The people who build robot cells for lathes keep asking us for a small air gripper with three self-centring jaws, for round parts up to 3.2 kg. The cells run day and night in coolant mist and fine chips. It's a premium product, so life comes before price, but don't waste money. Some parts are held from outside and some in the bore, so I want 650 N of total grip at 6 bar either way. Each jaw should travel 6 mm, in about 0.01 s. The supply can reach 8 bar. Robots do bump into things: each jaw must stand 30 Nm of tipping, and the three together 1,400 N along the axis. Fingers are up to 64 mm long.

The robots are small. Stay under 0.5 kg, inside a 90 mm circle with the jaws open, and under 50 mm tall, not counting fingers, fittings and switches. The adapter plate has three M5 threads on a 56 mm circle and two 4 mm dowels opposite each other on the same circle, standing 11 mm proud. Plates are made per job, so you can ask for extra holes and cut-outs. Air comes through M5 fittings or through the plate. Customers' fingers have two 6 H7 seats 13 mm apart, 2.5 mm deep, each with an M4 screw. They also want adjustable open and closed signals, from flush M8 inductive switches with 1.5 mm range or round 4 mm magnetic ones. Some will add our spring-loaded pressing star, which needs three 6.7 mm bores on a 35 mm circle, 18 mm deep.

We'll sell about 500 a year. We're a machining shop with no money for moulds or for casting and forging dies, and one fitter builds and reseals them with hand tools.

The designer's answer:

## What the numbers ask for

Each jaw must press with 650 / 3 = 217 N. On smooth steel with friction of 0.1, 650 N holds 65 N, twice the weight of a 3.2 kg part (31 N).

At the tip of a 64 mm finger the grip tips a jaw with 217 × 0.064 = 14 Nm, so the 30 Nm knock sizes the guides. The axial case is 1,400 / 3 = 467 N per jaw. Pressure parts are sized at 8 bar.

## One drive for three jaws

| Option | Sized at the limits | Verdict |
|---|---|---|
| Three radial cylinders | 217 N at 6 bar needs a 21.5 mm bore each, before losses | Still needs a linkage to centre the jaws |
| One piston, three bell cranks | At 8 bar, 407 N on a 6.8 mm wide tip of 2.5 mm radius gives over 900 MPa in line contact | Tips and pivot pins wear in gritty coolant |
| One piston, wedge with sloping T-hooks | At 8 bar, 275 N on a lip 0.9 × 7.1 mm gives about 43 MPa | Chosen: flat contact, pulls and pushes |

The hooks let one piston grip outwards as well as inwards. I leave out springs, because a spring that helps one direction takes force from the other. The price is that the grip is lost when air is lost.

## Bore and ramp

The M5 bolts limit the cylinder. Their 5.5 mm holes come within 25.25 mm of the axis, so a 46 mm bore leaves 2.25 mm of wall, thinning to 1.2 mm beside the air inlets. With a 10 mm stem, closing at 6 bar gives 0.6 × π/4 × (46² − 10²) = 950 N, or 905 N after about 45 N of seal drag.

The ramp trades force against height. The hooks' play takes 0.13 mm from the jaw, so the ramp must give more than 6 mm. A 6.9 mm piston stroke for 6.17 mm puts it at 41.8° to the axis.

- At 30° the piston needs 10.7 mm. The extra 3.8 mm counts in both the cylinder and the wedge room, so the gripper grows from 45 to 53 mm.
- At 45° the grip is about a tenth lower, roughly 610 N with friction of 0.1.
- At 41.8° the hooks pass on 905 × 0.915 = 828 N. After guide friction I estimate 680 N with the jaws closed and 715 N open, gripping 20 mm above the pads.

## Jaws that survive a knock

Each base jaw has a foot 16.5 mm wide in a T-slot. Fully open, about 20 mm of full-width foot is still under the lips. A 30 Nm moment becomes a couple of about 30,000 / 13.3 = 2.3 kN. On 43 mm² of lip that is 52 MPa on average and twice that at the end. The axial pull spreads over 86 mm², about 5 MPa.

Jaws and wedge are case-hardened 16MnCr5. Grease pockets lie under the feet. The jaw's critical place is the 1.9 mm wall beside each hook, with an estimated 260 MPa in its rounded root at 8 bar.

On these two, only the stem, the wedge's open ramps and the jaw's guides, pad and sleeve seats are ground. The T-slots and the hooks' backs stay as milled, with 0.1 mm play. That becomes 0.1 / cos 41.8° = 0.13 mm at the jaw, lost at each reversal, which leaves 6.17 − 0.13 = 6.04 mm of travel.

Fingers locate on 6 mm sleeves that stand 2 mm proud. A blind M3 hole lies between them, and two small holes in each jaw's end.

## Housing, piston and air

In steel, the housing's estimated 250 g would become 700 g, so body and flange are 7075. Hard anodising gives the cylinder and slots their running surface.

The piston stops on the flange when closed and on a boss in the roof when open. One M5 × 16 screw joins it to the wedge's stem, where it runs free for 4 mm before its thread begins. A pin keeps it from turning, so that its magnet faces the magnetic switches.

Opening sweeps 11.5 cm³. In 0.01 s at 6 bar that is 8.0 l/s of free air. A 3 mm drilling passes only 7.07 mm² × 0.2 × 0.8 × 7 = 7.9 l/s, so both risers are 3.2 mm, which pass 9.0 l/s. Each joins a side port, an M4 port in the mounting face and one chamber. The 2.5 mm core of an M3 port would pass 5.5 l/s and take about 0.015 s; the M4 port's 3.3 mm core passes 9.6 l/s. Spot faces of 12 mm clear a fitting's 10 mm hexagon. Grub screws close the face ports, and plugs keep dirt out of the side ports until hoses go on. These plugs don't hold pressure, so air through the plate needs M5 sealing screws in their place, and O-rings in the plate.

A gasket in a 1.1 mm groove seals the flange, which seats metal on metal. An M3 purge port leads to the wedge room, so clean air can push mist outwards. The arm ends have M2.5 holes for a later dirt cover. The star's bores stop over 3 mm above the cylinder roof.

## Signals

Three M8 switches enter from below, up to a stop under each jaw. A steel target in the jaw passes 0.7 mm over the face. Two targets signal open and one closed, each set to trip about 0.7 mm before its end of travel. A spindle, reached from the jaw's end, moves the target, and a set screw locks it. The spindle is brass and passes at 1.9 mm, where the switch doesn't see it. A slit holder clamps each switch.

Two C-grooves take 4 mm magnetic switches. All switches and cables leave through the mounting face, so the adapter needs matching cut-outs. The gripper itself has no wiring.

## Making 500 a year from stock

| Piece | Material | Process and what it asks |
|---|---|---|
| Body | 7075-T6 | Turned, milled, hard-anodised; cutters need open slot ends |
| Flange | 7075-T6 | Parted, faced, milled, anodised |
| Piston | 7075-T6 | Turned, a few milled holes |
| Wedge | 16MnCr5 | Turned, milled, hardened, ground; rounded roots |
| Base jaw | 16MnCr5 | Milled from four sides, hardened, ground; wheel run-outs |
| Sleeves | C45 | Turned, hardened, ground centreless |
| Targets | C45 | Milled, tapped, blackened |
| Spindle | Brass C360 | Turned, socket broached |
| Sensor holder | 7075-T6 | Milled, reamed, slit, anodised |
| Cover | Stainless 304 | Laser-cut, countersunk |
| Gasket | NBR | Cut from sheet |

O-rings, screws, pins, dowels, magnet and plugs are bought.

## Building and resealing

1. Seat the stem O-ring. Build each jaw upside down with its spindle, set screw and target.
2. Start the jaws in their slots and lower the wedge. Its pointed hooks draw them in.
3. Fit the cover, which backs the wedge while the piston goes on from below.
4. Tighten the piston screw to 7 Nm, holding the piston by two peg holes.
5. Add dowels, gasket, flange, holders and sleeves, then test for leaks.

To change the piston seal, the fitter removes only the flange and the piston with its screw. For the stem seal the cover and wedge come out too.

## Check against the brief

| Target | Verdict |
|---|---|
| 650 N at 6 bar, both ways | To be tested: at 20 mm above the pads, about 680 N at the weaker end with friction of 0.1, but 636 N at 0.12. Missed at the tips of 64 mm fingers, where the guides take more and leave an estimated 500 N. Grippers are rated near the pads, so the data sheet must show how grip falls with finger length; the ramp must come closer to the axis if the test at 20 mm falls short, or if the buyer, who has yet to be asked, needs 650 N at the tips |
| 3.2 kg | Met at rest, twofold at 650 N; long fingers leave less margin, and fast moves need shaped fingers, as do long ones |
| 6 mm per jaw | Met at nominal size only: 6.17 mm at the ramps, less up to 0.13 mm of hook play, leaves 6.04 mm. Tolerances must keep the piston's stroke above 6.13 / 0.894 = 6.86 mm |
| 0.01 s | To be tested, through the side ports and through the plate: the drillings pass 9.0 l/s and the M4 ports 9.6 l/s where 8.0 l/s are needed, but hose, fitting and check valve must each pass 8.0 l/s too, which small check valves and many M5 fittings don't. Missed where opening is throttled |
| 30 Nm, 1,400 N | To be tested; about 105 MPa at the lip's end, but bending in the slot's walls must be worked out first |
| Under 0.5 kg | Met by estimate: 250 + 53 + 3 × 33 = 402 g |
| 90 mm circle, 50 mm tall | Met at this ramp: 82 mm open, 45 mm to the sleeves. Each further millimetre of stroke adds two, so a ramp closer to the axis must keep the stroke under 6.9 + 5 / 2 = 9.4 mm |
| Adapter, fingers, fittings, star | Met: on the 56 mm circle, 11 mm dowels have 11.5 mm of room; sleeves 13 mm apart enter the 2.5 mm seats by 2 mm; side ports are M5; star bores are 6.7 × 18 mm on 35 mm. Air through the plate needs the extra seals named above |
| Signals | To be tested, the magnet's field above all |
| Mist and chips | To be tested; the jaw slots have no wipers, so the dirt cover, not in the model yet, must be added |
| 8 bar, day and night | Not shown: the rounded root of the jaw's wall, at an estimated 260 MPa, needs a fatigue sum, and the O-rings, at 6.9 / 0.01 = 690 mm/s, an endurance test. The buyer must still name the number of cycles |
| No moulds, no casting or forging dies, hand tools | Met: pieces are cut from stock or bought, and joined by screws, pins and glue |
| Cost | Not costed; material and hours have to be priced |

Three points stay open. The ramps don't lock, so cells need a valve that holds pressure. It must be a pilot-operated check valve for each chamber, right at the gripper, or a torn hose still drops the part. Each needs a hand vent, because the air it traps can still move the jaws while a fitter works on them. With a 12 mm piston screw, threaded from the stem's end, the clamp may fall to an estimated 1.65 kN, against 1.8 kN at the open stop with 0.1 kg fingers. The 16 mm screw's free length lets the joint give an estimated 5.5 µm per kilonewton instead of about 4, so settling costs about a quarter less clamp. But the wider drillings can raise the blow to 1.8 × 9.0 / 7.9 = 2.05 kN, so opening should be throttled with such fingers, somewhat lighter ones and all heavier ones, until a test shows up to what finger weight the clamp exceeds the blow. If that is too little for customers' fingers, the joint needs a thicker screw or the open stop a buffer. And the M2 screws at the switches need a careful hand.

The model that follows still lacks the check valves, and without them a torn hose drops the part. Before release, a valve must be found that passes 8.0 l/s, and a place for it right at the ports, and M5 fittings that pass as much.

design.py (build123d, millimetres) builds the pieces and their assembly, and ends with product, the parts list, where each made piece names the folder of its shop programs. Part 1 of 2:

FILE: design.py
"""Three-jaw pneumatic centric gripper, size 64, long stroke, without springs."""
from math import atan2, cos, degrees, pi, radians, sin, sqrt, tan

from build123d import *


# Motion
JAW_ANGLES = (270, 150, 30)  # jaws 1, 2 and 3
FLAT_ANGLES = (90, 330, 210)  # each flat lies opposite a jaw
JAW_STROKE = 6
RAMP_STROKE = 6.17  # the hooks' play takes up to 0.13 of it
PISTON_STROKE = 6.9
OPENING = 3.5
RATIO = RAMP_STROKE / PISTON_STROKE
LIFT = OPENING / RATIO
RAMP_ANGLE = degrees(atan2(RAMP_STROKE, PISTON_STROKE))

# Ratings
RATED_BAR, PEAK_BAR = 6, 8
GRIP_FORCE, AXIAL_FORCE = 650, 1400  # newtons, all three jaws together
PAYLOAD = 3.2  # kilograms
STROKE_TIME, AIR_BORE = 0.01, 3  # seconds, and the round passage that this needs
SEAL_DRAG = 45  # newtons, both O-rings
JAW_MOMENT = 30  # newton metres, tipping one jaw
GRIP_HEIGHT, FINGER_L = 20, 64  # over the pads: where the rated grip acts, and the longest finger

# ISO coarse threads, carbide drills, broken edges. Blind threads go 2.5 pitches, the tap's lead, past their screws' tips.
PITCH = {2: 0.4, 2.5: 0.45, 3: 0.5, 4: 0.7, 5: 0.8}
RUN_OUT = 1.75  # pitches of drilled hole under a blind thread
DRILL_POINT = 140
EDGE = 0.3
FINE_EDGE = 0.2
LEAD = 0.5  # chamfer on an end that must find a slot

# Heights above the mounting face
FLANGE_T = 4
SHOULDER_Z = 23
BOLT_SEAT_Z = 26
SLOT_Z = 28
LEDGE_Z = 29
TOP_Z = 42

# Body, outside
BODY_D = 76
BARREL_D = 65
FLAT_R = 33
FLANK_R = 22.9  # centre to the deepest point of a scallop
FLANK_ANGLE = 20
FLANK_BEND = 18
FLANK_FILLET = 1.5
FLANK_ROUND = 1
BOLT_CIRCLE = 56  # three M5 bolts, ISO 273 medium holes
BOLT_HOLE = 5.5
BOLT_SEAT_W = 10
STAR_R, STAR_D = 17.5, 6.7  # bores for the optional pressing star
STAR_DEPTH = 18
STAR_SCREW, STAR_SCREW_L, STAR_SCREW_Z = 2, 3, 33.5
END_HOLE, END_HOLE_Y, END_HOLE_Z, END_HOLE_DEPTH = 2.5, 9.8, 25.7, 6  # for the optional dirt cover

# Notch with two C-grooves for 4 mm magnetic switches
NOTCH_ANGLE = 231
NOTCH_R, NOTCH_W, NOTCH_SHIFT = 29.2, 9.6, 1.1
NOTCH_TOP, NOTCH_CORNER = 32.5, 2.1
C_GROOVE_D, C_GROOVE_R, C_GROOVE_PITCH = 4.2, 27.8, 5.8
C_GROOVE_TOP = 31

# Cylinder
BORE = 46  # fine-bored, and polished to Ra 0.4 after the hard coat
ROOF_Z = 19.5
BOSS_D, BOSS_H = 17, 2  # the open stop
GALLERY_D = BORE + 0.8  # run-out of the bore
SEAL_LEAD, SEAL_LEAD_L = 0.3, 0.8  # lead-in for the O-rings
STEM_BORE, STEM_PLAY = 10, 0.06  # the hard coat takes half of the play
STEM_CORD, STEM_GROOVE_D, STEM_GROOVE_W, STEM_SEAL_Z = 1.5, 12.4, 2, 21
BOSS_Z = ROOF_Z - BOSS_H

# Air
PORT_ANGLES, PORT_Z = (106, 74), 10.8  # open, close
PORT, PORT_DEPTH = 5, 6.2  # M5 ports for fittings with 4 mm studs
PORT_FACE_R, PORT_FACE_D = 31.9, 12  # clears a fitting's 10 mm hexagon
RISER_D, RISER_R = 3.2, 26.4  # joins a direct port, its side port and its chamber
INLET_D, INLET_REACH, INLET_SILL = 12, 26.6, 0.9  # crescents from the risers into the bore
FACE_PORT, GRUB, GRUB_L = 4, 3, 3  # M4 direct ports, M3 purge port, and the length of their grub screws
PURGE_ANGLE, PURGE_Y, PURGE_Z, PURGE_THREAD, PURGE_DEPTH = FLAT_ANGLES[1], -8.5, 25.8, 4.6, 19.5
PURGE_MOUTH, PURGE_MOUTH_D, PURGE_MOUTH_H = (3.6, -11.5), 10, 2
PLUG_D, PLUG_H, PLUG_L = 8, 1.2, 3.2  # dust plugs, which come out before air goes on
INLET_Z = (FLANGE_T + INLET_SILL, BOSS_Z)
RISER_TOP = (PORT_Z, ROOF_Z)
MOUTH_Z = INLET_Z[0] + BOSS_H  # the bore is wider up to here, so that the O-ring passes the inlet unsqueezed

# Jaw guides and wedge room
SLOT_W = 11
UNDERCUT_W, UNDERCUT_H, UNDERCUT_END = 17, 7, 11.5
GUIDE_PLAY = 0.06  # the hard coat takes half of it, and each jaw is ground to suit its slot
ROOM_D, ROOM_W, ROOM_R, ROOM_CORNER, ROOM_Z = 13.2, 10.4, 17.2, 4.2, 25

# Base jaw: x = 0 at its outer end
JAW_CLOSED = 34.5  # centre to the outer end
JAW_L = 31
JAW_H, JAW_STEP_H = 15, 12.3
JAW_W = SLOT_W - GUIDE_PLAY
PAD_L, STEP_EDGE = 21, 0.4
JAW_HOLE, JAW_HOLE_Y, JAW_HOLE_Z, JAW_HOLE_DEPTH = 1.5, 3.4, 6.3, 2  # two blind holes in the outer end
FOOT_W, FOOT_H = 16.5, UNDERCUT_H - GUIDE_PLAY
JAW_END_W = 10
RELIEF_H, RELIEF_DEPTH = 1.1, 0.15  # run-out for the grinding wheel
FOOT_BEVEL, FOOT_TAPER, FOOT_FILLET = 1.5, (23, 27.5), 5
SLEEVE_X, SLEEVE_PITCH, SLEEVE_D, SLEEVE_BORE = -4, 13, 6, 4.2  # 6 h6, for fingers with 6 H7 seats and M4 screws
SLEEVE_L, SLEEVE_SEAT, SLEEVE_PLAY = 4.5, 2.5, 0.01  # a push fit in the jaw's 6 H7 seats
FINGER_SCREW, FINGER_DEPTH = 4, 8
MIDDLE_HOLE, MIDDLE_DEPTH = 3, 6
GREASE_X, GREASE_Y, GREASE_L, GREASE_W, GREASE_DEPTH = (-7, -21), 6.2, 6, 1.8, 0.4
SLEEVES = [(SLEEVE_X, 0), (SLEEVE_X - SLEEVE_PITCH, 0)]
MIDDLE_X = SLEEVE_X - SLEEVE_PITCH / 2

# Piston: z = 0 at its underside
PISTON_D, PISTON_H = BORE - 0.2, 8.3
PISTON_FOOT_D, PISTON_FOOT_H = 30, 1.6  # the closed stop; air enters round it
PISTON_DISH_D, PISTON_DISH_Z = 29, 5.5
PISTON_HUB_Z = BOSS_Z - PISTON_STROKE - FLANGE_T
PILOT_DEPTH = 2.5  # centres the stem before the pin meets it
PISTON_RING, PISTON_CORD = 42, 2
PISTON_GROOVE_D, PISTON_GROOVE_W, PISTON_SEAL_Z = 42.5, 2.6, 5  # 12.5% squeeze
PISTON_SCREW, PISTON_SCREW_L, PISTON_HOLE, PISTON_SINK = 5, 16, 5.3, 10.6
PISTON_HEAD_D, PISTON_HEAD_RIM = 9.3, 0.55  # ISO 14581, sunk clear of the flange
PIN_D, PIN_L, PIN_R, PIN_HOLE, PIN_DEPTH = 1.5, 3, 4.1, 1.55, 1.2  # the hole stays clear of the cone seat
PIN_NOTCH_W, PIN_NOTCH_H = 1.7, 2.1  # in the rim of the stem's end
PEG_HOLE, PEG_R, PEG_DEPTH = 3, 11, 2  # two holes in line with the pin, to hold and turn the piston by
MAGNET_D, MAGNET_H, MAGNET_R, GLUE_GAP = 4, 4, 17.4, 0.1  # about 4 mT in the C-grooves
STEM_Z = PISTON_HUB_Z - PILOT_DEPTH

# Wedge: z = 0 at the end of its stem; hook sizes are square to the ramp
STEM_D = STEM_BORE - STEM_PLAY
STEM_L, STEM_FREE, STEM_THREAD = 17.2, 4, 14  # the screw runs free before its thread, so that it keeps more clamp
WEDGE_H, ARM_W, ARM_R, ARM_FILLET, ARM_LEAD = 8, 6.8, 16, 3.3, 0.8
RAMP_R = 11.5  # centre to a ramp's upper edge
# At 8 bar a jaw's lip bears 275 N: 43 MPa on its face, 155 MPa in the 1.9 mm wall beside it, about 260 MPa in the rounded root
HOOK_T, HOOK_WEB, HOOK_GROOVE, LIP_BACK = 3, 3.4, 3.4, 5.5
HOOK_ROOT, SLOT_ROOT, HOOK_EDGE = 0.38, 0.5, 0.4  # radii on the wedge and in the jaw, and the chamfer that clears the latter
HOOK_PLAY, HOOK_SIDE_PLAY = 0.05, 0.15  # a side; T-slots and the hooks' backs stay as milled and hardened
HOOK_SLOT_W, HOOK_MOUTH = ARM_W + 2 * HOOK_SIDE_PLAY, HOOK_WEB + 2 * HOOK_EDGE
WEDGE_TOP = STEM_L + WEDGE_H

# Cover
COVER_D, COVER_FLAT_R = 26.5, 12.2
COVER_T, COVER_RECESS_D, COVER_RECESS = 1.52, 27, 1.5  # 16 gauge
COVER_SCREW, COVER_SCREW_R, COVER_SINK = 3, 9.5, 6.2
COVER_SCREW_L, COVER_HOLE, COVER_THREAD = 6, 4.2, 6
COVER_Z = TOP_Z - COVER_RECESS

# Flange and gasket
FLANGE_SCREW_ANGLES = (14, 60, 120, 166, 194, 254, 297, 346)  # the sixth stands aside for the C-grooves
FLANGE_SCREW, FLANGE_SCREW_L, FLANGE_HOLE, FLANGE_SINK, FLANGE_THREAD = 3, 8, 3.4, 6.9, 5.5
FLANGE_RELIEF_D, FLANGE_RELIEF = 45, 0.3
DOWEL_ANGLES, DOWEL_D, DOWEL_L, DOWEL_Z = (135, 315), 3, 6, 2
DOWEL_SLOT_L, DOWEL_PLAY = 3.6, 0.03  # the first dowel locates the flange; the second only clocks it, in a slot that points at the first
LOCATOR_ANGLES, LOCATOR_D, LOCATOR_TOP = (0, 180), 4, 11.5  # 4 H7 in the body for the adapter's ISO 8734 dowels
LOCATOR_WAY = 4.3  # those dowels pass the flange freely
REAM_ROOM = 0.7  # drilled hole under a reamed one
GASKET_ID, GASKET_OD, GASKET_T, GASKET_LUG, GASKET_HOLE = 46.4, 49.4, 1.5, 6.4, 4
SEAT_ID, SEAT_OD, SEAT_DEPTH, SEAT_LUG = 44.8, 49.6, 1.1, 7.4  # the gasket's groove: 85% full at 27% squeeze, 15% on thin sheet
BACKING_D, BACKING_R = 12, 23.1  # the groove's inner wall swells to back the gasket between each riser and the cylinder

# Holder for a flush M8 inductive switch with a range of 1.5 mm
HOLDER_W, HOLDER_FACE_R, HOLDER_CORNER = 27, 37.6, 0.5
HOLDER_BACK_R, HOLDER_H = 28.5, 11.5
HUMP_R, HUMP_W, HUMP_FILLET, HUMP_ROUND = 26, 4.4, 3.3, 5  # the holder's back swells round the bore as an even, springy strap
HUMP_ROOM_R, HUMP_ROOM_W, HUMP_ROOM_CORNER = 25.8, 15.6, 2.1  # its pocket in the body
SENSOR_R, SENSOR_D, SENSOR_WAY = 31, 8, 8.3
SENSOR_WINDOW, SENSOR_STOP = 7.5, 0.5  # a lip under the slot's floor stops the switch's sleeve, clear of its face
SENSOR_TRIP = 1.4  # the switch trips when a target's edge is this far short of its axis
HOLDER_SLIT, HOLDER_SLIT_X, HOLDER_PLAY = 1, 2, 0.1  # the thinnest M8 x 1 - 6g barrel is gripped before the slit shuts
HOLDER_SCREW, HOLDER_SCREW_L, HOLDER_SCREW_Y, HOLDER_SCREW_PITCH = 2, 10, -10, 5.4
HOLDER_HOLE, HOLDER_HEAD_D, HOLDER_HEAD_H, HOLDER_THREAD = 2.4, 4.4, 3, 4.9  # ISO 273 medium holes, DIN 974 counterbores
SENSOR_SCREW_L, SENSOR_SCREW_Y, SENSOR_HEAD_H = 6, 9.5, 2.6  # tightened to 0.1 N m
SENSOR_SCREW_HOLE, SENSOR_HEAD_D = 2.6, 5  # ISO 273 coarse and DIN 974 row 2: this screw swings with the holder's back leg
HOLDER_Z = SHOULDER_Z - HOLDER_H / 2
HOLDER_SCREWS = [(HOLDER_SCREW_Y, side * HOLDER_SCREW_PITCH / 2) for side in (-1, 1)]
HOLDER_PLAN = [(r - SENSOR_R, y) for r, y in (
    (HUMP_R, HUMP_W / 2), (HOLDER_BACK_R, HUMP_W / 2 + HOLDER_BACK_R - HUMP_R),
    (HOLDER_BACK_R, HOLDER_W / 2 - HOLDER_CORNER), (HOLDER_BACK_R + HOLDER_CORNER, HOLDER_W / 2),
    (HOLDER_FACE_R - HOLDER_CORNER, HOLDER_W / 2), (HOLDER_FACE_R, HOLDER_W / 2 - HOLDER_CORNER))]

# Switch target and its spindle, in a T-groove under each jaw.
# The target passes 0.7 over the switch's face, the track's roof 5.2 and the brass spindle 1.9: both three times the range on their metal.
TRACK_L, TRACK_W, TRACK_H, TRACK_CORNER = 14, 8.8, 4.7, 0.85
TRACK_END_L, TRACK_END_W = 1.8, 10.5  # the cutter runs out sideways at the track's end
WING_SLOT, WING_SLOT_H, WING_SLOT_CORNER = 1, 1.2, 3.1  # undercuts beside the track
TARGET_PLAY = 0.06  # a side
TARGET_WINGS, TARGET_OPEN_L, TARGET_CLOSED_L = 9.8, 3, 2
SIGNAL = 0.7  # of the stroke is left when a switch trips; each target can go 0.8 further
SPINDLE, SPINDLE_Y, SPINDLE_Z, SPINDLE_THREAD = 2.5, -2.3, 2.6, 13.6
NECK_D, NECK_L, COLLAR_D, COLLAR_L = 1.5, 2.3, 5, 1.2
SPINDLE_KEY, SPINDLE_SOCKET = 1.3, 1.5
# The collar is captive in a cross slot behind a bridge, whose notch guides the neck; the floor of the body's T-slot closes both
BRIDGE_L, SPINDLE_PLAY = 2, 0.1
# The clamp screw goes through the bridge, and its tip pinches the collar against the back of the cross slot
CLAMP_SCREW, CLAMP_SCREW_L = 2, 2
KEY_WAY = 1.2  # leads the 0.9 mm key through the target to the clamp screw
TARGET_W = TRACK_W - 2 * TARGET_PLAY
WING_Z = TRACK_H - WING_SLOT_H
OPEN_SET = JAW_CLOSED - SENSOR_R + JAW_STROKE - SIGNAL + SENSOR_TRIP  # from the jaw's end to the target
CLOSED_SET = JAW_CLOSED - SENSOR_R + SIGNAL - SENSOR_TRIP - TARGET_CLOSED_L
TARGET_SET = (OPEN_SET, CLOSED_SET, OPEN_SET)
CROSS_SLOT_W = COLLAR_L + SPINDLE_PLAY
CROSS_SLOT_L = COLLAR_D + SPINDLE_PLAY + CROSS_SLOT_W
CROSS_SLOT_H = SPINDLE_Z + COLLAR_D / 2 + SPINDLE_PLAY
NECK_NOTCH_W, NECK_NOTCH_H = NECK_D + SPINDLE_PLAY, SPINDLE_Z + NECK_D / 2 + SPINDLE_PLAY
COLLAR_X = -TRACK_L - BRIDGE_L - CROSS_SLOT_W
CLAMP_X = COLLAR_X + COLLAR_L + CLAMP_SCREW_L
SPINDLE_X = COLLAR_X + COLLAR_L + NECK_L + SPINDLE_THREAD

DOWN = (Align.CENTER, Align.CENTER, Align.MAX)
UP = (Align.CENTER, Align.CENTER, Align.MIN)
OUTWARD = (Align.MIN, Align.CENTER)


def turned(x, y, angle):
    a = radians(angle)
    return x * cos(a) - y * sin(a), x * sin(a) + y * cos(a)


def ring(radius, angles):
    return [turned(radius, 0, angle) for angle in angles]


def around(angles):
    return Locations(*[Rot(0, 0, angle) for angle in angles])


def facing(angle, radius):
    """An upright plane that looks outward; its y is the height."""
    return Plane((*turned(radius, 0, angle), 0), x_dir=(*turned(0, 1, angle), 0), z_dir=(*turned(1, 0, angle), 0))


def from_above(points, z):
    return Locations(*[(x, y, z) for x, y in points])


def from_below(points, z):
    return Locations(*[Pos(x, y, z) * Rot(180, 0, 0) for x, y in points])


def from_outside(angles, radius, points):
    return Locations(*[facing(angle, radius).location * Pos(*point) for angle in angles for point in points])


def ramp_plane(x, z, angle=0):
    """The plane of a ramp through (x, z): its x runs down the slope, its z points at the jaw."""
    s, c = sin(radians(RAMP_ANGLE)), cos(radians(RAMP_ANGLE))
    return Plane((*turned(x, 0, angle), z), x_dir=(*turned(s, 0, angle), -c), z_dir=(*turned(c, 0, angle), s))


def across(ramp):
    """The section square to a ramp: its x runs sideways, its y points at the jaw."""
    return Plane(ramp.origin, x_dir=ramp.y_dir, z_dir=ramp.x_dir)


def point_length(d):
    return d / 2 / tan(radians(DRILL_POINT / 2))


def bored(d, depth):
    Cylinder(d / 2, depth, align=DOWN, mode=Mode.SUBTRACT)


def drilled(d, depth):
    bored(d, depth)
    with Locations((0, 0, -depth)):
        Cone(0, d / 2, point_length(d), align=DOWN, mode=Mode.SUBTRACT)


def sunk(d):
    Cone(0, d / 2, d / 2, align=DOWN, mode=Mode.SUBTRACT)


def lead_in(d, size):
    Cone(d / 2 - size, d / 2 + size, 2 * size, align=DOWN, mode=Mode.SUBTRACT)


def tapped(size, depth, drill_depth=None, core=drilled):
    core(size - PITCH[size], drill_depth or depth + RUN_OUT * PITCH[size])
    bored(size, depth)


BOLTS = ring(BOLT_CIRCLE / 2, FLAT_ANGLES)
STARS = ring(STAR_R, FLAT_ANGLES)
SENSORS = ring(SENSOR_R, JAW_ANGLES)
COVER_SCREWS = ring(COVER_SCREW_R, FLAT_ANGLES)
FLANGE_SCREWS = ring(BOLT_CIRCLE / 2, FLANGE_SCREW_ANGLES)
DOWELS = ring(BOLT_CIRCLE / 2, DOWEL_ANGLES)
LOCATORS = ring(BOLT_CIRCLE / 2, LOCATOR_ANGLES)
C_GROOVES = [turned(C_GROOVE_R, NOTCH_SHIFT + side * C_GROOVE_PITCH / 2, NOTCH_ANGLE) for side in (-1, 1)]
RISERS = ring(RISER_R, PORT_ANGLES)
INLETS = ring(INLET_REACH - INLET_D / 2, PORT_ANGLES)
BACKINGS = ring(BACKING_R - BACKING_D / 2, PORT_ANGLES)
SEAT_LUGS = ring(BACKING_R + SEAT_LUG / 2, PORT_ANGLES)
MAGNET = turned(MAGNET_R, NOTCH_SHIFT / 2, NOTCH_ANGLE)
PIN = turned(PIN_R, 0, JAW_ANGLES[0])
PEGS = ring(PEG_R, (JAW_ANGLES[0], FLAT_ANGLES[0]))
FLANK_APEX = FLANK_R - FLANK_BEND * (1 / cos(radians(FLANK_ANGLE)) - 1)
FLANK_END = (FLANK_APEX + BARREL_D / 2 * tan(radians(FLANK_ANGLE)), BARREL_D / 2)
LIP_END = JAW_CLOSED - FOOT_TAPER[1]  # the slots' lips are chamfered as far as the feet go
JAW_RAMP = (RAMP_R - JAW_CLOSED, FLANGE_T + STEM_Z + WEDGE_TOP - SLOT_Z - GUIDE_PLAY / 2)
JAW_PLAN = [(0, JAW_END_W / 2), (-FOOT_BEVEL, FOOT_W / 2), (-FOOT_TAPER[0], FOOT_W / 2), (-FOOT_TAPER[1], JAW_W / 2),
            (LEAD - JAW_L, JAW_W / 2), (-JAW_L, JAW_W / 2 - LEAD)]
SLOT_MOUTH_R = sqrt(BODY_D**2 - SLOT_W**2) / 2


def switch_ways():
    """The notch's C-grooves and the three ways for the inductive switches."""
    with BuildSketch() as ways:
        with Locations(*C_GROOVES):
            Circle(C_GROOVE_D / 2)
        with Locations(*SENSORS):
            Circle(SENSOR_WAY / 2)
    return ways.sketch


def make_body():
    outer, barrel, bore, stem = BODY_D / 2, BARREL_D / 2, BORE / 2, STEM_BORE / 2
    with BuildPart() as body:
        with BuildSketch(Plane.XY.offset(FLANGE_T)):
            Circle(outer + 2)
        extrude(amount=TOP_Z - FLANGE_T)

        # Scalloped flanks between the arms
        with BuildSketch(mode=Mode.PRIVATE) as scallop:
            Polygon((FLANK_APEX, 0), (FLANK_END[0], -FLANK_END[1]), (BODY_D, 0), FLANK_END, align=None)
            fillet(scallop.vertices().sort_by(Axis.X)[0], FLANK_BEND)
        with BuildSketch(Plane.XY.offset(LEDGE_Z)):
            with around(FLAT_ANGLES):
                add(scallop.sketch)
        extrude(amount=TOP_Z, mode=Mode.SUBTRACT)
        for z, radius in ((LEDGE_Z, FLANK_FILLET), (TOP_Z, FLANK_ROUND)):
            level = body.edges().filter_by_position(Axis.Z, z - 0.01, z + 0.01)
            fillet([edge for edge in level if (edge @ 0.5 - Vector(0, 0, z)).length < outer], radius)

        # Turned shape, with the cylinder, the stop boss and the stem's bore
        with BuildSketch(Plane.XZ):
            Polygon((bore + SEAL_LEAD, FLANGE_T), (barrel - FINE_EDGE, FLANGE_T), (barrel, FLANGE_T + FINE_EDGE), (barrel, SHOULDER_Z),
                    (outer - EDGE, SHOULDER_Z), (outer, SHOULDER_Z + EDGE), (outer, TOP_Z - EDGE), (outer - EDGE - 1, TOP_Z + 1),
                    (stem, TOP_Z + 1), (stem, BOSS_Z + EDGE), (stem + EDGE, BOSS_Z), (BOSS_D / 2, BOSS_Z), (BOSS_D / 2, ROOF_Z),
                    (GALLERY_D / 2, ROOF_Z), (GALLERY_D / 2, BOSS_Z), (bore, BOSS_Z), (bore, MOUTH_Z + SEAL_LEAD_L), (bore + SEAL_LEAD, MOUTH_Z), align=None)
            with Locations((0, STEM_SEAL_Z)):
                Rectangle(STEM_GROOVE_D, STEM_GROOVE_W, mode=Mode.SUBTRACT)
        revolve(axis=Axis.Z, mode=Mode.INTERSECT)

        # Flats, bolt seats and mounting holes
        with BuildSketch():
            with around(FLAT_ANGLES), Locations((FLAT_R, 0)):
                Rectangle(outer, BODY_D, align=OUTWARD)
        extrude(amount=TOP_Z, mode=Mode.SUBTRACT)
        with BuildSketch(Plane.XY.offset(BOLT_SEAT_Z)):
            with around(FLAT_ANGLES):
                SlotCenterPoint((outer, 0), (BOLT_CIRCLE / 2, 0), BOLT_SEAT_W)
        extrude(amount=TOP_Z, mode=Mode.SUBTRACT)
        with from_above(BOLTS, BOLT_SEAT_Z):
            bored(BOLT_HOLE, BOLT_SEAT_Z)

        # Chamfers along the ledges and beside the bolt seats
        with BuildSketch(*[facing(angle - 90, 0) for angle in FLAT_ANGLES]):
            with Locations((FLAT_R, LEDGE_Z)):
                RegularPolygon(EDGE, 4)
        extrude(amount=outer, both=True, mode=Mode.SUBTRACT)
        with BuildSketch(*[facing(angle, BOLT_CIRCLE / 2) for angle in FLAT_ANGLES]):
            with Locations(*[(side * BOLT_SEAT_W / 2, LEDGE_Z) for side in (-1, 1)]):
                RegularPolygon(EDGE, 4)
        extrude(amount=BOLT_SEAT_W, mode=Mode.SUBTRACT)

        # T-slots
        with BuildSketch(Plane.XY.offset(SLOT_Z)):
            with around(JAW_ANGLES):
                Rectangle(BODY_D, SLOT_W, align=OUTWARD)
        extrude(amount=TOP_Z, mode=Mode.SUBTRACT)
        with BuildSketch(Plane.XY.offset(SLOT_Z)):
            with around(JAW_ANGLES):
                SlotCenterPoint((outer, 0), (UNDERCUT_END, 0), UNDERCUT_W)
        extrude(amount=UNDERCUT_H, mode=Mode.SUBTRACT)
        with BuildSketch(*[facing(angle, LIP_END) for angle in JAW_ANGLES]):
            with Locations(*[(side * SLOT_W / 2, SLOT_Z + UNDERCUT_H) for side in (-1, 1)]):
                RegularPolygon(EDGE, 4)
        extrude(amount=outer, mode=Mode.SUBTRACT)
        with BuildSketch(Plane.XY.offset(SLOT_Z + UNDERCUT_H)):
            with around(JAW_ANGLES), Locations(*[(SLOT_MOUTH_R, side * SLOT_W / 2) for side in (-1, 1)]):
                RegularPolygon(EDGE, 4)
        extrude(amount=TOP_Z, mode=Mode.SUBTRACT)

        # Wedge room, cover recess and pressing-star bores
        with BuildSketch(Plane.XY.offset(ROOM_Z)):
            Circle(ROOM_D / 2)
            with around(JAW_ANGLES):
                RectangleRounded(ROOM_R, ROOM_W, ROOM_CORNER, align=OUTWARD)
        extrude(amount=TOP_Z, mode=Mode.SUBTRACT)
        with Locations((0, 0, ROOM_Z)):
            lead_in(STEM_BORE, EDGE)
        with Locations((0, 0, TOP_Z)):
            bored(COVER_RECESS_D, COVER_RECESS)
        with from_above(COVER_SCREWS, COVER_Z):
            tapped(COVER_SCREW, COVER_THREAD)
            lead_in(COVER_SCREW, EDGE)
        with from_above(STARS, TOP_Z):
            drilled(STAR_D, STAR_DEPTH)
            lead_in(STAR_D, FINE_EDGE)
        with from_outside(FLAT_ANGLES, FLANK_R + 1, [(0, STAR_SCREW_Z)]):
            bored(STAR_SCREW, FLANK_R + 1 - STAR_R)

        # Holder seats, switch ways and the holes in the arm ends
        with BuildSketch(Plane.XY.offset(SHOULDER_Z)):
            with around(JAW_ANGLES), Locations((HOLDER_BACK_R, 0)):
                Rectangle(outer, BORE, align=OUTWARD)
        extrude(amount=-HOLDER_H - HOLDER_PLAY, mode=Mode.SUBTRACT)
        with BuildSketch(*[facing(angle, HUMP_ROOM_R) for angle in JAW_ANGLES]):
            with Locations((0, SHOULDER_Z)):
                RectangleRounded(HUMP_ROOM_W, HOLDER_H + HOLDER_PLAY, HUMP_ROOM_CORNER, align=(Align.CENTER, Align.MAX))
        extrude(amount=HOLDER_BACK_R - HUMP_ROOM_R, mode=Mode.SUBTRACT)
        with from_below(SENSORS, 0):
            bored(SENSOR_WAY, SLOT_Z - SENSOR_STOP)
            bored(SENSOR_WINDOW, SLOT_Z)
        with from_outside(JAW_ANGLES, HOLDER_BACK_R, [(y, HOLDER_Z + z) for y, z in HOLDER_SCREWS]):
            tapped(HOLDER_SCREW, HOLDER_THREAD)
        with from_outside(JAW_ANGLES, outer, [(-END_HOLE_Y, END_HOLE_Z), (END_HOLE_Y, END_HOLE_Z)]):
            tapped(END_HOLE, END_HOLE_DEPTH)

        # Notch and C-grooves
        with BuildSketch(facing(NOTCH_ANGLE, NOTCH_R)):
            with Locations((NOTCH_SHIFT, 0)):
                RectangleRounded(NOTCH_W, 2 * NOTCH_TOP, NOTCH_CORNER)
        extrude(amount=outer, mode=Mode.SUBTRACT)
        with from_below(C_GROOVES, FLANGE_T):
            drilled(C_GROOVE_D, C_GROOVE_TOP - FLANGE_T)

        # Underside
        with from_below(FLANGE_SCREWS, FLANGE_T):
            tapped(FLANGE_SCREW, FLANGE_THREAD)
        for points, d, top in ((DOWELS, DOWEL_D, DOWEL_Z + DOWEL_L), (LOCATORS, LOCATOR_D, LOCATOR_TOP)):
            with from_below(points, FLANGE_T):
                drilled(d - FINE_EDGE, top - FLANGE_T + REAM_ROOM)
                bored(d, top - FLANGE_T)
                lead_in(d, EDGE)

        # Air passages
        with from_outside(PORT_ANGLES, PORT_FACE_R, [(0, PORT_Z)]):
            Cylinder(PORT_FACE_D / 2, barrel, align=UP, mode=Mode.SUBTRACT)
            tapped(PORT, PORT_DEPTH, core=bored)
        for riser, top, inlet, z in zip(RISERS, RISER_TOP, INLETS, INLET_Z):
            with from_below([riser], FLANGE_T):
                drilled(RISER_D, top - FLANGE_T)
            with from_below([inlet], z):
                bored(INLET_D, BOSS_H)
        with from_outside([PURGE_ANGLE], FLAT_R, [(PURGE_Y, PURGE_Z)]):
            tapped(GRUB, PURGE_THREAD, PURGE_DEPTH)
        with from_below([PURGE_MOUTH], ROOM_Z):
            bored(PURGE_MOUTH_D, PURGE_MOUTH_H)
    return body.part


def gasket_outline(inner, outer, lug, centres):
    with BuildSketch() as outline:
        Circle(outer / 2)
        with Locations(*centres):
            Circle(lug / 2)
        Circle(inner / 2, mode=Mode.SUBTRACT)
    return outline.sketch


def make_flange():
    with BuildPart() as flange:
        Cylinder(BARREL_D / 2, FLANGE_T, align=UP)
        chamfer(flange.edges().filter_by(GeomType.CIRCLE), FINE_EDGE)
        Cylinder(FLANGE_RELIEF_D / 2, FLANGE_RELIEF, align=UP, mode=Mode.SUBTRACT)
        with BuildSketch():
            add(switch_ways())
            with around([NOTCH_ANGLE]), Locations((NOTCH_R, NOTCH_SHIFT)):
                Rectangle(NOTCH_W, NOTCH_W, align=OUTWARD)
        extrude(amount=FLANGE_T, mode=Mode.SUBTRACT)
        with BuildSketch(Plane.XY.offset(FLANGE_T)):
            add(gasket_outline(SEAT_ID, SEAT_OD, SEAT_LUG, SEAT_LUGS))
            with Locations(*BACKINGS):
                Circle(BACKING_D / 2, mode=Mode.SUBTRACT)
        extrude(amount=-SEAT_DEPTH, mode=Mode.SUBTRACT)
        for points, d in ((BOLTS, BOLT_HOLE), (LOCATORS, LOCATOR_WAY), (RISERS, FACE_PORT)):
            with from_below(points, 0):
                bored(d, FLANGE_T)
        with from_below(LOCATORS, 0):
            lead_in(LOCATOR_WAY, EDGE)
        with from_below(FLANGE_SCREWS, 0):
            bored(FLANGE_HOLE, FLANGE_T)
            sunk(FLANGE_SINK)

        # A reamed hole and a slot for the body's dowels, each with a lead-in
        dowel_depth = FLANGE_T - DOWEL_Z
        with from_above(DOWELS[:1], FLANGE_T):
            bored(DOWEL_D - FINE_EDGE, dowel_depth + REAM_ROOM)
            bored(DOWEL_D, dowel_depth + FINE_EDGE)
            lead_in(DOWEL_D, EDGE)
        with BuildSketch(Plane.XY.offset(FLANGE_T)):
            with Locations(DOWELS[1]):
                SlotOverall(DOWEL_SLOT_L, DOWEL_D + DOWEL_PLAY, rotation=DOWEL_ANGLES[1])
        extrude(amount=-dowel_depth - FINE_EDGE, mode=Mode.SUBTRACT)
        chamfer(flange.edges(Select.LAST).group_by(Axis.Z)[-1], EDGE)
    return flange.part


def make_gasket():
    with BuildPart() as gasket:
        with BuildSketch():
            add(gasket_outline(GASKET_ID, GASKET_OD, GASKET_LUG, RISERS))
            with Locations(*RISERS):
                Circle(GASKET_HOLE / 2, mode=Mode.SUBTRACT)
        extrude(amount=GASKET_T)
    return gasket.part


def make_piston():
    rim = PISTON_D / 2
    with BuildPart() as piston:
        with BuildSketch(Plane.XZ):
            Polygon((0, 0), (PISTON_FOOT_D / 2, 0), (PISTON_FOOT_D / 2, PISTON_FOOT_H), (rim - EDGE, PISTON_FOOT_H), (rim, PISTON_FOOT_H + EDGE),
                    (rim, PISTON_H - EDGE), (rim - EDGE, PISTON_H), (PISTON_DISH_D / 2, PISTON_H), (PISTON_DISH_D / 2, PISTON_DISH_Z),
                    (BOSS_D / 2, PISTON_DISH_Z), (BOSS_D / 2, PISTON_HUB_Z), (0, PISTON_HUB_Z), align=None)
            with Locations((PISTON_GROOVE_D / 2, PISTON_SEAL_Z)):
                Rectangle(PISTON_CORD, PISTON_GROOVE_W, align=OUTWARD, mode=Mode.SUBTRACT)
        revolve(axis=Axis.Z)
        with Locations((0, 0, PISTON_HUB_Z)):
            bored(STEM_BORE, PILOT_DEPTH)
            lead_in(STEM_BORE, FINE_EDGE)
        with from_below([(0, 0)], 0):
            bored(PISTON_HOLE, PISTON_H)
            sunk(PISTON_SINK)
        with from_above([PIN], STEM_Z):
            drilled(PIN_HOLE, PIN_DEPTH)
        with from_below(PEGS, 0):
            drilled(PEG_HOLE, PEG_DEPTH)
        with from_above([MAGNET], PISTON_H):
            bored(MAGNET_D + GLUE_GAP, MAGNET_H + GLUE_GAP)
    return piston.part


def make_wedge():
    with BuildPart() as wedge:
        with BuildSketch(Plane.XY.offset(STEM_L)) as star:
            with around(JAW_ANGLES):
                Rectangle(ARM_R, ARM_W, align=OUTWARD)
            fillet(star.vertices().sort_by_distance((0, 0, 0))[:3], ARM_FILLET)
            chamfer(star.vertices().sort_by_distance((0, 0, 0))[-6:], ARM_LEAD)
        extrude(amount=WEDGE_H)

        # Each arm has a ramp and two grooves with rounded roots, which leave its T-hook
        ramps = [ramp_plane(RAMP_R, WEDGE_TOP, angle) for angle in JAW_ANGLES]
        with Locations(*ramps):
            Box(2 * ARM_R, 2 * ARM_W, WEDGE_H, align=UP, mode=Mode.SUBTRACT)
        with BuildSketch(*[across(ramp) for ramp in ramps]):
            with Locations(*[(side * (HOOK_WEB + HOOK_GROOVE) / 2, -HOOK_T - HOOK_GROOVE / 2) for side in (-1, 1)]):
                RectangleRounded(HOOK_GROOVE, HOOK_GROOVE, HOOK_ROOT)
            with Locations(*[(side * ARM_W / 2, z) for side in (-1, 1) for z in (0, -HOOK_T)]):
                RegularPolygon(HOOK_EDGE, 4)
        extrude(amount=ARM_R, both=True, mode=Mode.SUBTRACT)

        with BuildSketch(Plane.XZ):
            Polygon((0, 0), (STEM_D / 2 - SEAL_LEAD, 0), (STEM_D / 2, SEAL_LEAD_L), (STEM_D / 2, STEM_L), (0, STEM_L), align=None)
        revolve(axis=Axis.Z)
        with from_below([(0, 0)], 0):
            tapped(PISTON_SCREW, STEM_THREAD)
            bored(PISTON_HOLE, STEM_FREE)
        with BuildSketch():
            with around(JAW_ANGLES[:1]):
                SlotCenterPoint((STEM_D, 0), (PIN_R, 0), PIN_NOTCH_W)
        extrude(amount=PIN_NOTCH_H, mode=Mode.SUBTRACT)
    return wedge.part


def make_base_jaw():
    with BuildPart() as jaw:
        with BuildSketch() as plan:
            Polygon(*JAW_PLAN, *[(x, -y) for x, y in reversed(JAW_PLAN)], align=None)
            fillet(plan.vertices().group_by(Axis.X)[2], FOOT_FILLET)
        extrude(amount=JAW_H)
        with BuildSketch(Plane.XY.offset(FOOT_H)):
            with Locations((0, -JAW_W), (0, JAW_W)):
                Rectangle(2 * JAW_L, JAW_W)
        extrude(amount=JAW_H, mode=Mode.SUBTRACT)
        with Locations((0, -JAW_W / 2, FOOT_H), (0, JAW_W / 2, FOOT_H)):
            Box(2 * JAW_L, 2 * RELIEF_DEPTH, RELIEF_H, align=UP, mode=Mode.SUBTRACT)
        with Locations((-PAD_L, 0, JAW_STEP_H)):
            Box(JAW_L, FOOT_W, JAW_H, align=(Align.MAX, Align.CENTER, Align.MIN), mode=Mode.SUBTRACT)

        # Chamfers along the step and the foot, and on the pad's inner corners
        with BuildSketch(Plane.YZ.offset(-PAD_L)):
            with Locations(*[(side * JAW_W / 2, JAW_STEP_H) for side in (-1, 1)]):
                RegularPolygon(STEP_EDGE, 4)
        extrude(amount=-JAW_L, mode=Mode.SUBTRACT)
        with BuildSketch(Plane.YZ):
            with Locations(*[(side * FOOT_W / 2, FOOT_H) for side in (-1, 1)]):
                RegularPolygon(EDGE, 4)
        extrude(amount=-JAW_L, mode=Mode.SUBTRACT)
        with BuildSketch(Plane.XY.offset(JAW_STEP_H - STEP_EDGE)):
            with Locations(*[(-PAD_L, side * JAW_W / 2) for side in (-1, 1)]):
                RegularPolygon(STEP_EDGE, 4)
        extrude(amount=JAW_H, mode=Mode.SUBTRACT)

        # Sloping T-slot for the wedge's hook, with rounded roots
        ramp = ramp_plane(*JAW_RAMP)
        with Locations(ramp), Locations((0, 0, -LIP_BACK)):
            Box(2 * JAW_L, 2 * FOOT_W, JAW_H, align=DOWN, mode=Mode.SUBTRACT)
        with BuildSketch(across(ramp)):
            with Locations((0, -HOOK_T / 2)):
                RectangleRounded(HOOK_SLOT_W, HOOK_T + 2 * HOOK_PLAY, SLOT_ROOT)
                Rectangle(HOOK_MOUTH, JAW_H, align=(Align.CENTER, Align.MAX))
        extrude(amount=JAW_L, both=True, mode=Mode.SUBTRACT)

        # Finger face and outer end
        with from_above(SLEEVES, JAW_H):
            tapped(FINGER_SCREW, FINGER_DEPTH, core=bored)
            bored(SLEEVE_D, SLEEVE_SEAT)
            lead_in(SLEEVE_D, FINE_EDGE)
        with from_outside([0], 0, [(-JAW_HOLE_Y, JAW_HOLE_Z), (JAW_HOLE_Y, JAW_HOLE_Z)]):
            drilled(JAW_HOLE, JAW_HOLE_DEPTH)
        with Locations((MIDDLE_X, 0, JAW_H)):
            tapped(MIDDLE_HOLE, MIDDLE_DEPTH)
            lead_in(MIDDLE_HOLE, FINE_EDGE)

        # Track for the switch target
        with BuildSketch():
            Rectangle(2 * TRACK_L, TRACK_W)
            with Locations((-TRACK_L, 0)):
                RectangleRounded(TRACK_END_L, TRACK_END_W, TRACK_CORNER, align=OUTWARD)
        extrude(amount=TRACK_H, mode=Mode.SUBTRACT)
        with BuildSketch(Plane.XY.offset(WING_Z)):
            RectangleRounded(2 * TRACK_L, TRACK_W + 2 * WING_SLOT, WING_SLOT_CORNER)
        extrude(amount=WING_SLOT_H, mode=Mode.SUBTRACT)

        # Cross slot for the spindle's collar; the bridge has a notch for its neck, and the clamp thread
        with BuildSketch():
            with Locations((COLLAR_X + CROSS_SLOT_W / 2, SPINDLE_Y)):
                SlotOverall(CROSS_SLOT_L, CROSS_SLOT_W, rotation=90)
        extrude(amount=CROSS_SLOT_H, mode=Mode.SUBTRACT)
        with Locations((-TRACK_L - BRIDGE_L / 2, SPINDLE_Y)):
            Box(BRIDGE_L, NECK_NOTCH_W, NECK_NOTCH_H, align=UP, mode=Mode.SUBTRACT)
        with from_outside([0], -TRACK_L, [(0, SPINDLE_Z)]):
            bored(CLAMP_SCREW, BRIDGE_L)

        # Grease pockets
        with BuildSketch():
            with Locations(*[(x, side * GREASE_Y) for x in GREASE_X for side in (-1, 1)]):
                SlotOverall(GREASE_L, GREASE_W)
        extrude(amount=GREASE_DEPTH, mode=Mode.SUBTRACT)
    return jaw.part


def make_centring_sleeve():
    with BuildPart() as sleeve:
        Cylinder((SLEEVE_D - SLEEVE_PLAY) / 2, SLEEVE_L, align=UP)
        chamfer(sleeve.edges().filter_by(GeomType.CIRCLE), EDGE)
        Cylinder(SLEEVE_BORE / 2, SLEEVE_L, align=UP, mode=Mode.SUBTRACT)
    return sleeve.part


def make_cover():
    with BuildPart() as cover:
        with BuildSketch():
            Circle(COVER_D / 2)
            with around(JAW_ANGLES), Locations((COVER_FLAT_R, 0)):
                Rectangle(COVER_D, COVER_D, align=OUTWARD, mode=Mode.SUBTRACT)
        extrude(amount=COVER_T)
        chamfer(cover.edges().group_by(Axis.Z)[-1], FINE_EDGE)
        with from_above(COVER_SCREWS, COVER_T):
            bored(COVER_HOLE, COVER_T)
            sunk(COVER_SINK)
    return cover.part


def make_sensor_holder():
    """Origin in the middle of the switch's bore, +x outward."""
    depth, face = HOLDER_FACE_R - HOLDER_BACK_R, HOLDER_FACE_R - SENSOR_R
    with BuildPart() as holder:
        with BuildSketch() as plan:
            Polygon(*reversed(HOLDER_PLAN), *[(x, -y) for x, y in HOLDER_PLAN], align=None)
            fillet(plan.vertices().group_by(Axis.X)[1].sort_by(Axis.Y)[1:3], HUMP_FILLET)
            fillet(plan.vertices().group_by(Axis.X)[0], HUMP_ROUND)
            Circle(SENSOR_D / 2, mode=Mode.SUBTRACT)
            with Locations((HOLDER_SLIT_X, 0)):
                Rectangle(HOLDER_SLIT, HOLDER_W, align=(Align.CENTER, Align.MIN), mode=Mode.SUBTRACT)
        extrude(amount=HOLDER_H / 2, both=True)
        with Locations(Pos(0, 0, HOLDER_H / 2), Pos(0, 0, -HOLDER_H / 2) * Rot(180, 0, 0)):
            lead_in(SENSOR_D, EDGE)
        with from_outside([0], face, HOLDER_SCREWS):
            bored(HOLDER_HOLE, depth)
            bored(HOLDER_HEAD_D, HOLDER_HEAD_H)
        with from_outside([0], face, [(SENSOR_SCREW_Y, 0)]):
            bored(HOLDER_SCREW, depth)
            bored(SENSOR_SCREW_HOLE, face - HOLDER_SLIT_X)
            bored(SENSOR_HEAD_D, SENSOR_HEAD_H)
    return holder.part


def switch_target(length):
    """x = 0 at its outer face, z = 0 at the jaw's underside."""
    with BuildPart() as target:
        with BuildSketch(Plane.XY.offset(FINE_EDGE)) as plan:
            Rectangle(length, TARGET_W, align=(Align.MAX, Align.CENTER))
            chamfer(plan.vertices().group_by(Axis.X)[0], EDGE)
        extrude(amount=WING_Z + TARGET_PLAY - FINE_EDGE)
        with BuildSketch(Plane.XY.offset(WING_Z + TARGET_PLAY)) as wings:
            Rectangle(length, TARGET_WINGS, align=(Align.MAX, Align.CENTER))
            chamfer(wings.vertices().group_by(Axis.X)[0], LEAD)
        extrude(amount=WING_SLOT_H - 2 * TARGET_PLAY)
        with from_outside([0], 0, [(SPINDLE_Y, SPINDLE_Z)]):
            bored(SPINDLE, length)
        with from_outside([0], 0, [(0, SPINDLE_Z)]):
            bored(KEY_WAY, length)
    return target.part


def make_open_target():
    return switch_target(TARGET_OPEN_L)


def make_closed_target():
    return switch_target(TARGET_CLOSED_L)


def make_adjusting_spindle():
    """z = 0 at the socket."""
    with BuildPart() as spindle:
        Cylinder(SPINDLE / 2, SPINDLE_THREAD, align=DOWN)
        chamfer(spindle.edges().sort_by(Axis.Z)[-1], EDGE)
        Cylinder(NECK_D / 2, SPINDLE_THREAD + NECK_L, align=DOWN)
        with Locations((0, 0, -SPINDLE_THREAD - NECK_L)):
            Cylinder(COLLAR_D / 2, COLLAR_L, align=DOWN)
        drilled(SPINDLE_KEY, SPINDLE_SOCKET + REAM_ROOM)
        extrude(hexagon(SPINDLE_KEY), amount=-SPINDLE_SOCKET, mode=Mode.SUBTRACT)
    return spindle.part


# Bought parts

def hexagon(across_flats):
    with BuildSketch() as socket:
        RegularPolygon(across_flats / 2, 6, major_radius=False)
    return socket.sketch


def six_lobe(d):
    """ISO 10664 recess."""
    with BuildSketch() as recess:
        Circle(d / 2)
        with PolarLocations(0.55 * d, 6):
            Circle(0.19 * d, mode=Mode.SUBTRACT)
        fillet(recess.vertices(), 0.06 * d)
    return recess.sketch


def countersunk_screw(d, length, head_d, rim, recess, recess_depth):
    tip = d / 10
    with BuildPart() as screw:
        with BuildSketch(Plane.XZ):
            Polygon((0, 0), (0, -length), (d / 2 - tip, -length), (d / 2, tip - length), (d / 2, (d - head_d) / 2 - rim), (head_d / 2 + rim, 0), align=None)
            Rectangle(head_d, 2 * length, mode=Mode.INTERSECT)
        revolve(axis=Axis.Z)
        extrude(recess, amount=-recess_depth, mode=Mode.SUBTRACT)
    return screw.part


def cap_screw(d, length, head_d, head_h, recess):
    with BuildPart() as screw:
        Cylinder(head_d / 2, head_h, align=UP)
        Cylinder(d / 2, length, align=DOWN)
        ends = screw.edges().sort_by(Axis.Z)
        chamfer([ends[0], ends[-1]], d / 10)
        extrude(Pos(0, 0, head_h) * recess, amount=-0.55 * head_h, mode=Mode.SUBTRACT)
    return screw.part


def grub_screw(d, length, key):
    with BuildPart() as screw:
        Cylinder(d / 2, length, align=DOWN)
        chamfer(screw.edges().sort_by(Axis.Z)[0], 0.12 * d)
        extrude(hexagon(key), amount=-0.4 * length, mode=Mode.SUBTRACT)
    return screw.part


def pin(d, length):
    with BuildPart() as part:
        Cylinder(d / 2, length, align=UP)
        chamfer(part.edges().filter_by(GeomType.CIRCLE), min(d, length) / 10)
    return part.part


def o_ring(bore, cord):
    with BuildPart() as part:
        Torus((bore + cord) / 2, cord / 2)
    return part.part


def make_port_plug():
    with BuildPart() as plug:
        Cylinder(PLUG_D / 2, PLUG_H, align=UP)
        Cylinder(PORT / 2, PLUG_L, align=DOWN)
        ends = plug.edges().sort_by(Axis.Z)
        chamfer([ends[0], ends[-1]], PORT / 10)
        extrude(Pos(0, 0, PLUG_H) * hexagon(2.5), amount=-2 * PLUG_H, mode=Mode.SUBTRACT)
    return plug.part


def thread(d, start, end, male=True):
    return {"male": male, "d": d, "pitch": PITCH[d], "from": start, "to": end}


def copies(piece, count):
    return [f"{piece}-{n + 1}" for n in range(count)]

if __name__ == "__main__":
    jaws = [Rot(0, 0, angle) * Pos(JAW_CLOSED + OPENING, 0, SLOT_Z + GUIDE_PLAY / 2) for angle in JAW_ANGLES]
    targets = [jaw * Pos(-depth, 0, 0) for jaw, depth in zip(jaws, TARGET_SET)]
    fronts = [facing(angle, HOLDER_FACE_R).location * Pos(0, HOLDER_Z) for angle in JAW_ANGLES]
    piston = Pos(0, 0, FLANGE_T + LIFT)
    lying, inverted = Rot(0, 90, 0), Rot(180, 0, 0)
    base_jaw, sleeve, holder = make_base_jaw(), make_centring_sleeve(), make_sensor_holder()
    open_target, spindle, plug = make_open_target(), make_adjusting_spindle(), make_port_plug()
    cover_screw = countersunk_screw(COVER_SCREW, COVER_SCREW_L, 5.5, 0.35, six_lobe(2.8), 1.1)
    flange_screw = countersunk_screw(FLANGE_SCREW, FLANGE_SCREW_L, 2.24 * FLANGE_SCREW, 0, hexagon(2), 1.3)
    piston_screw = countersunk_screw(PISTON_SCREW, PISTON_SCREW_L, PISTON_HEAD_D, PISTON_HEAD_RIM, six_lobe(4.5), 1.8)
    holder_screw = cap_screw(HOLDER_SCREW, HOLDER_SCREW_L, 3.8, 2, hexagon(1.5))
    sensor_screw = cap_screw(HOLDER_SCREW, SENSOR_SCREW_L, 3.8, 2, hexagon(1.5))
    clamp_screw = grub_screw(CLAMP_SCREW, CLAMP_SCREW_L, 0.9)
    port_grub, purge_grub = grub_screw(FACE_PORT, GRUB_L, 2), grub_screw(GRUB, GRUB_L, 1.5)
    star_grub = grub_screw(STAR_SCREW, STAR_SCREW_L, 0.9)
    dowel = pin(DOWEL_D, DOWEL_L)

    assembly = Compound(children=[
        Location() * make_body(),  # Body-1
        Location() * make_flange(),  # Flange-1
        Pos(0, 0, FLANGE_T - SEAT_DEPTH) * make_gasket(),  # Gasket-1
        Pos(0, 0, COVER_Z) * make_cover(),  # Cover-1
        Pos(0, 0, STEM_SEAL_Z) * o_ring(STEM_BORE, STEM_CORD),  # Stem O-ring-1
        piston * make_piston(),  # Piston-1
        piston * Pos(0, 0, STEM_Z) * make_wedge(),  # Wedge-1
        piston * Pos(0, 0, PISTON_SEAL_Z) * o_ring(PISTON_RING, PISTON_CORD),  # Piston O-ring-1
        piston * Pos(0, 0, (PISTON_SINK - PISTON_HEAD_D) / 2 - PISTON_HEAD_RIM) * inverted * piston_screw,  # Piston screw-1
        piston * Pos(*PIN, STEM_Z - PIN_DEPTH) * pin(PIN_D, PIN_L),  # Piston pin-1
        piston * Pos(*MAGNET, PISTON_H - MAGNET_H - GLUE_GAP / 2) * pin(MAGNET_D, MAGNET_H),  # Magnet-1
        *[jaw * base_jaw for jaw in jaws],  # Base jaw
        *[jaw * Pos(x, y, JAW_H - SLEEVE_SEAT) * sleeve for jaw in jaws for x, y in SLEEVES],  # Centring sleeve
        *[place * open_target for place in targets[::2]],  # Open target
        targets[1] * make_closed_target(),  # Closed target-1
        *[jaw * Pos(SPINDLE_X, SPINDLE_Y, SPINDLE_Z) * lying * spindle for jaw in jaws],  # Adjusting spindle
        *[jaw * Pos(CLAMP_X, 0, SPINDLE_Z) * lying * clamp_screw for jaw in jaws],  # Clamp screw
        *[Rot(0, 0, angle) * Pos(SENSOR_R, 0, HOLDER_Z) * holder for angle in JAW_ANGLES],  # Sensor holder
        *[front * Pos(y, z, -HOLDER_HEAD_H) * holder_screw for front in fronts for y, z in HOLDER_SCREWS],  # Holder screw
        *[front * Pos(SENSOR_SCREW_Y, 0, -SENSOR_HEAD_H) * sensor_screw for front in fronts],  # Sensor screw
        *[Pos(x, y, COVER_Z + COVER_T) * cover_screw for x, y in COVER_SCREWS],  # Cover screw
        *[Pos(x, y, FLANGE_SINK / 2 - 1.12 * FLANGE_SCREW) * inverted * flange_screw for x, y in FLANGE_SCREWS],  # Flange screw
        *[Pos(x, y, DOWEL_Z) * dowel for x, y in DOWELS],  # Flange dowel
        *[Pos(x, y, FINE_EDGE / 2) * inverted * port_grub for x, y in RISERS],  # Port grub screw
        facing(PURGE_ANGLE, FLAT_R - EDGE).location * Pos(PURGE_Y, PURGE_Z) * purge_grub,  # Purge grub screw-1
        *[facing(angle, FLANK_R).location * Pos(0, STAR_SCREW_Z) * star_grub for angle in FLAT_ANGLES],  # Star grub screw
        *[facing(angle, PORT_FACE_R).location * Pos(0, PORT_Z) * plug for angle in PORT_ANGLES],  # Port plug
    ])

    ways = [[*turned(1, 0, angle), 0] for angle in JAW_ANGLES]
    flat_ways = [[*turned(1, 0, angle), 0] for angle in FLAT_ANGLES]
    above, below = [0, 0, 1], [0, 0, -1]
    closed, opened = -LIFT, PISTON_STROKE - LIFT
    rated, peak = (round(bar / 10 * pi / 4 * (BORE**2 - STEM_BORE**2)) - SEAL_DRAG for bar in (RATED_BAR, PEAK_BAR))  # closing

    bodies = {"housing": ["Body-1"], "piston": ["Piston-1", "Wedge-1", "Piston O-ring-1", "Piston screw-1", "Piston pin-1", "Magnet-1"]}
    joins = [["Magnet-1", "Piston-1", "glue"]]
    joints = [{"name": "piston", "type": "slide", "on": "housing", "moves": "piston", "at": [0, 0, STEM_SEAL_Z], "axis": above, "range": [closed, opened]}]
    stops = [{"joint": "piston", "at": closed, "between": ["Piston-1", "Flange-1"]}, {"joint": "piston", "at": opened, "between": ["Piston-1", "Body-1"]}]
    couples, jaw_steps, holder_steps, drawn_out = [], [], [], {}
    for n, (target, length) in enumerate([("Open target-1", TARGET_OPEN_L), ("Closed target-1", TARGET_CLOSED_L), ("Open target-2", TARGET_OPEN_L)], 1):
        way, depth, lead = ways[n - 1], TARGET_SET[n - 1], PITCH[SPINDLE] / 360
        jaw, screw, clamp = f"Base jaw-{n}", f"Adjusting spindle-{n}", f"Clamp screw-{n}"
        sleeves = copies("Centring sleeve", 2 * n)[-2:]
        on_spindle = (targets[n - 1] * Pos(-length / 2, SPINDLE_Y, SPINDLE_Z)).position
        inward, outward = depth + length - TRACK_L, depth
        bodies |= {f"jaw {n}": [jaw, clamp, *sleeves], f"spindle {n}": [screw], f"target {n}": [target]}
        joins += [[name, jaw, "rests"] for name in sleeves]  # pushed in by hand; the user's finger shuts them in
        joints += [
            {"name": f"jaw {n}", "type": "slide", "on": "housing", "moves": f"jaw {n}", "at": (jaws[n - 1] * Pos(MIDDLE_X, 0, FOOT_H / 2)).position,
             "axis": way, "range": [-OPENING, RAMP_STROKE - OPENING]},
            {"name": f"spindle {n}", "type": "hinge", "on": f"jaw {n}", "moves": f"spindle {n}", "at": on_spindle, "axis": way,
             "range": [-outward / lead, -inward / lead], "holds_by": [clamp, screw]},
            {"name": f"target {n}", "type": "slide", "on": f"jaw {n}", "moves": f"target {n}", "at": on_spindle, "axis": way,
             "range": [inward, outward], "comes_out": True}]  # set no further than flush with the jaw's end; turned on, it leaves its spindle
        stops += [{"joint": f"target {n}", "at": inward, "between": [target, jaw]}]
        couples += [{"follows": f"jaw {n}", "drive": "piston", "ratio": RATIO, "between": [jaw, "Wedge-1"]},
                    {"follows": f"target {n}", "drive": f"spindle {n}", "ratio": -lead, "between": [target, screw]}]
        drawn_out |= {name: [11 * v for v in way] for name in (jaw, screw, clamp, target)}
        jaw_steps += [
            {"group": f"jaw {n}", "steps": [  # built upside down, so that the spindle lies in its slot
                {"put": [jaw]},
                {"put": [screw], "from": below, "travel": 8},
                {"put": [clamp], "from": way, "travel": 20},
                {"put": [target], "from": way, "travel": 16}]},  # drawn in by turning the spindle, which is then clamped
            {"put": [f"@jaw {n}"], "from": way, "travel": 40}]
        holder_steps += [
            {"put": [f"Sensor holder-{n}"], "from": way, "travel": 15},
            {"put": [*copies("Holder screw", 2 * n)[-2:], f"Sensor screw-{n}"], "from": way, "travel": 18}]

    product = {
        "name": "Three-jaw pneumatic centric gripper",
        "yearly": 500,
        "pieces": {
            "Body": {"folder": "body", "material": "aluminium 7075-T6", "finish": "black anodised"},
            "Flange": {"folder": "flange", "material": "aluminium 7075-T6", "finish": "black anodised"},
            "Gasket": {"folder": "gasket", "material": "rubber NBR", "finish": "yellow rubber"},
            "Cover": {"folder": "cover", "material": "stainless steel 304", "finish": "stainless steel"},
            "Piston": {"folder": "piston", "material": "aluminium 7075-T6", "finish": "aluminium"},
            "Wedge": {"folder": "wedge", "material": "case-hardening steel 16MnCr5", "finish": "steel"},
            "Base jaw": {"folder": "base_jaw", "material": "case-hardening steel 16MnCr5", "finish": "steel"},
            "Centring sleeve": {"folder": "centring_sleeve", "material": "steel C45", "finish": "blackened steel"},
            "Open target": {"folder": "open_target", "material": "steel C45", "finish": "blackened steel",
                            "threads": [thread(SPINDLE, [0, SPINDLE_Y, SPINDLE_Z], [-TARGET_OPEN_L, SPINDLE_Y, SPINDLE_Z], male=False)]},
            "Closed target": {"folder": "closed_target", "material": "steel C45", "finish": "blackened steel",
                              "threads": [thread(SPINDLE, [0, SPINDLE_Y, SPINDLE_Z], [-TARGET_CLOSED_L, SPINDLE_Y, SPINDLE_Z], male=False)]},
            "Adjusting spindle": {"folder": "adjusting_spindle", "material": "brass C360", "finish": "brass",
                                  "threads": [thread(SPINDLE, [0, 0, 0], [0, 0, -SPINDLE_THREAD])]},
            "Sensor holder": {"folder": "sensor_holder", "material": "aluminium 7075-T6", "finish": "black anodised"},
            "Stem O-ring": {"bought": f"ORING {STEM_BORE}x{STEM_CORD}", "material": "rubber NBR"},
            "Piston O-ring": {"bought": f"ORING {PISTON_RING}x{PISTON_CORD}", "material": "rubber NBR"},
            "Piston screw": {"bought": f"six-lobe countersunk screw ISO 14581 M{PISTON_SCREW}x{PISTON_SCREW_L} class 10.9", "material": "bolt steel 23MnB4",
                             "finish": "blackened steel", "grams": 2.8, "threads": [thread(PISTON_SCREW, [0, 0, -2.7], [0, 0, -PISTON_SCREW_L])]},
            "Piston pin": {"bought": f"ISO2338 {PIN_D}x{PIN_L}"},  # DIN 7
            "Magnet": {"bought": f"MAGNET {MAGNET_D}x{MAGNET_H}"},
            "Flange screw": {"bought": f"ISO10642 M{FLANGE_SCREW}x{FLANGE_SCREW_L}"},
            "Flange dowel": {"bought": f"ISO2338 {DOWEL_D}x{DOWEL_L}"},
            "Holder screw": {"bought": f"ISO4762 M{HOLDER_SCREW}x{HOLDER_SCREW_L}"},
            "Sensor screw": {"bought": f"ISO4762 M{HOLDER_SCREW}x{SENSOR_SCREW_L}"},
            "Port grub screw": {"bought": f"ISO4026 M{FACE_PORT}x{GRUB_L}", "finish": "blackened steel"},
            "Purge grub screw": {"bought": f"ISO4026 M{GRUB}x{GRUB_L}", "finish": "blackened steel"},
            "Star grub screw": {"bought": f"ISO4026 M{STAR_SCREW}x{STAR_SCREW_L}", "finish": "blackened steel"},
            "Cover screw": {"bought": f"six-lobe countersunk screw ISO 14581 M{COVER_SCREW}x{COVER_SCREW_L}", "material": "stainless steel 304",
                            "finish": "stainless steel", "grams": 0.4, "threads": [thread(COVER_SCREW, [0, 0, -1.6], [0, 0, -COVER_SCREW_L])]},
            "Clamp screw": {"bought": f"ISO4026 M{CLAMP_SCREW}x{CLAMP_SCREW_L}", "finish": "blackened steel"},
            "Port plug": {"bought": f"protective screw plug M{PORT}", "material": "PA6", "finish": "dark grey plastic", "grams": 0.2,
                          "threads": [thread(PORT, [0, 0, 0], [0, 0, -PLUG_L])]},
        },
        "bodies": bodies,
        "joins": joins,
        "joints": joints,
        "stops": stops,
        "couples": couples,
        # At 6 bar the piston closes with 905 N; with friction of 0.1 on the greased hooks and guides, the jaws grip with 680 N closed and 715 N open.
        # The wedge doesn't lock itself, and this version has no springs: air pressure keeps the grip.
        # Supply: air at 2 to 8 bar from an outside 5/2 valve. The port at -x opens, the port at +x closes. There are no electrics.
        # The user's switches and their cables leave by the flange's notches, so the adapter is notched likewise
        "drives": [{"joint": "piston", "by": ["Body-1", "Piston-1"], "rated": rated, "peak": peak, "speed": round(PISTON_STROKE / STROKE_TIME), "brake": False}],
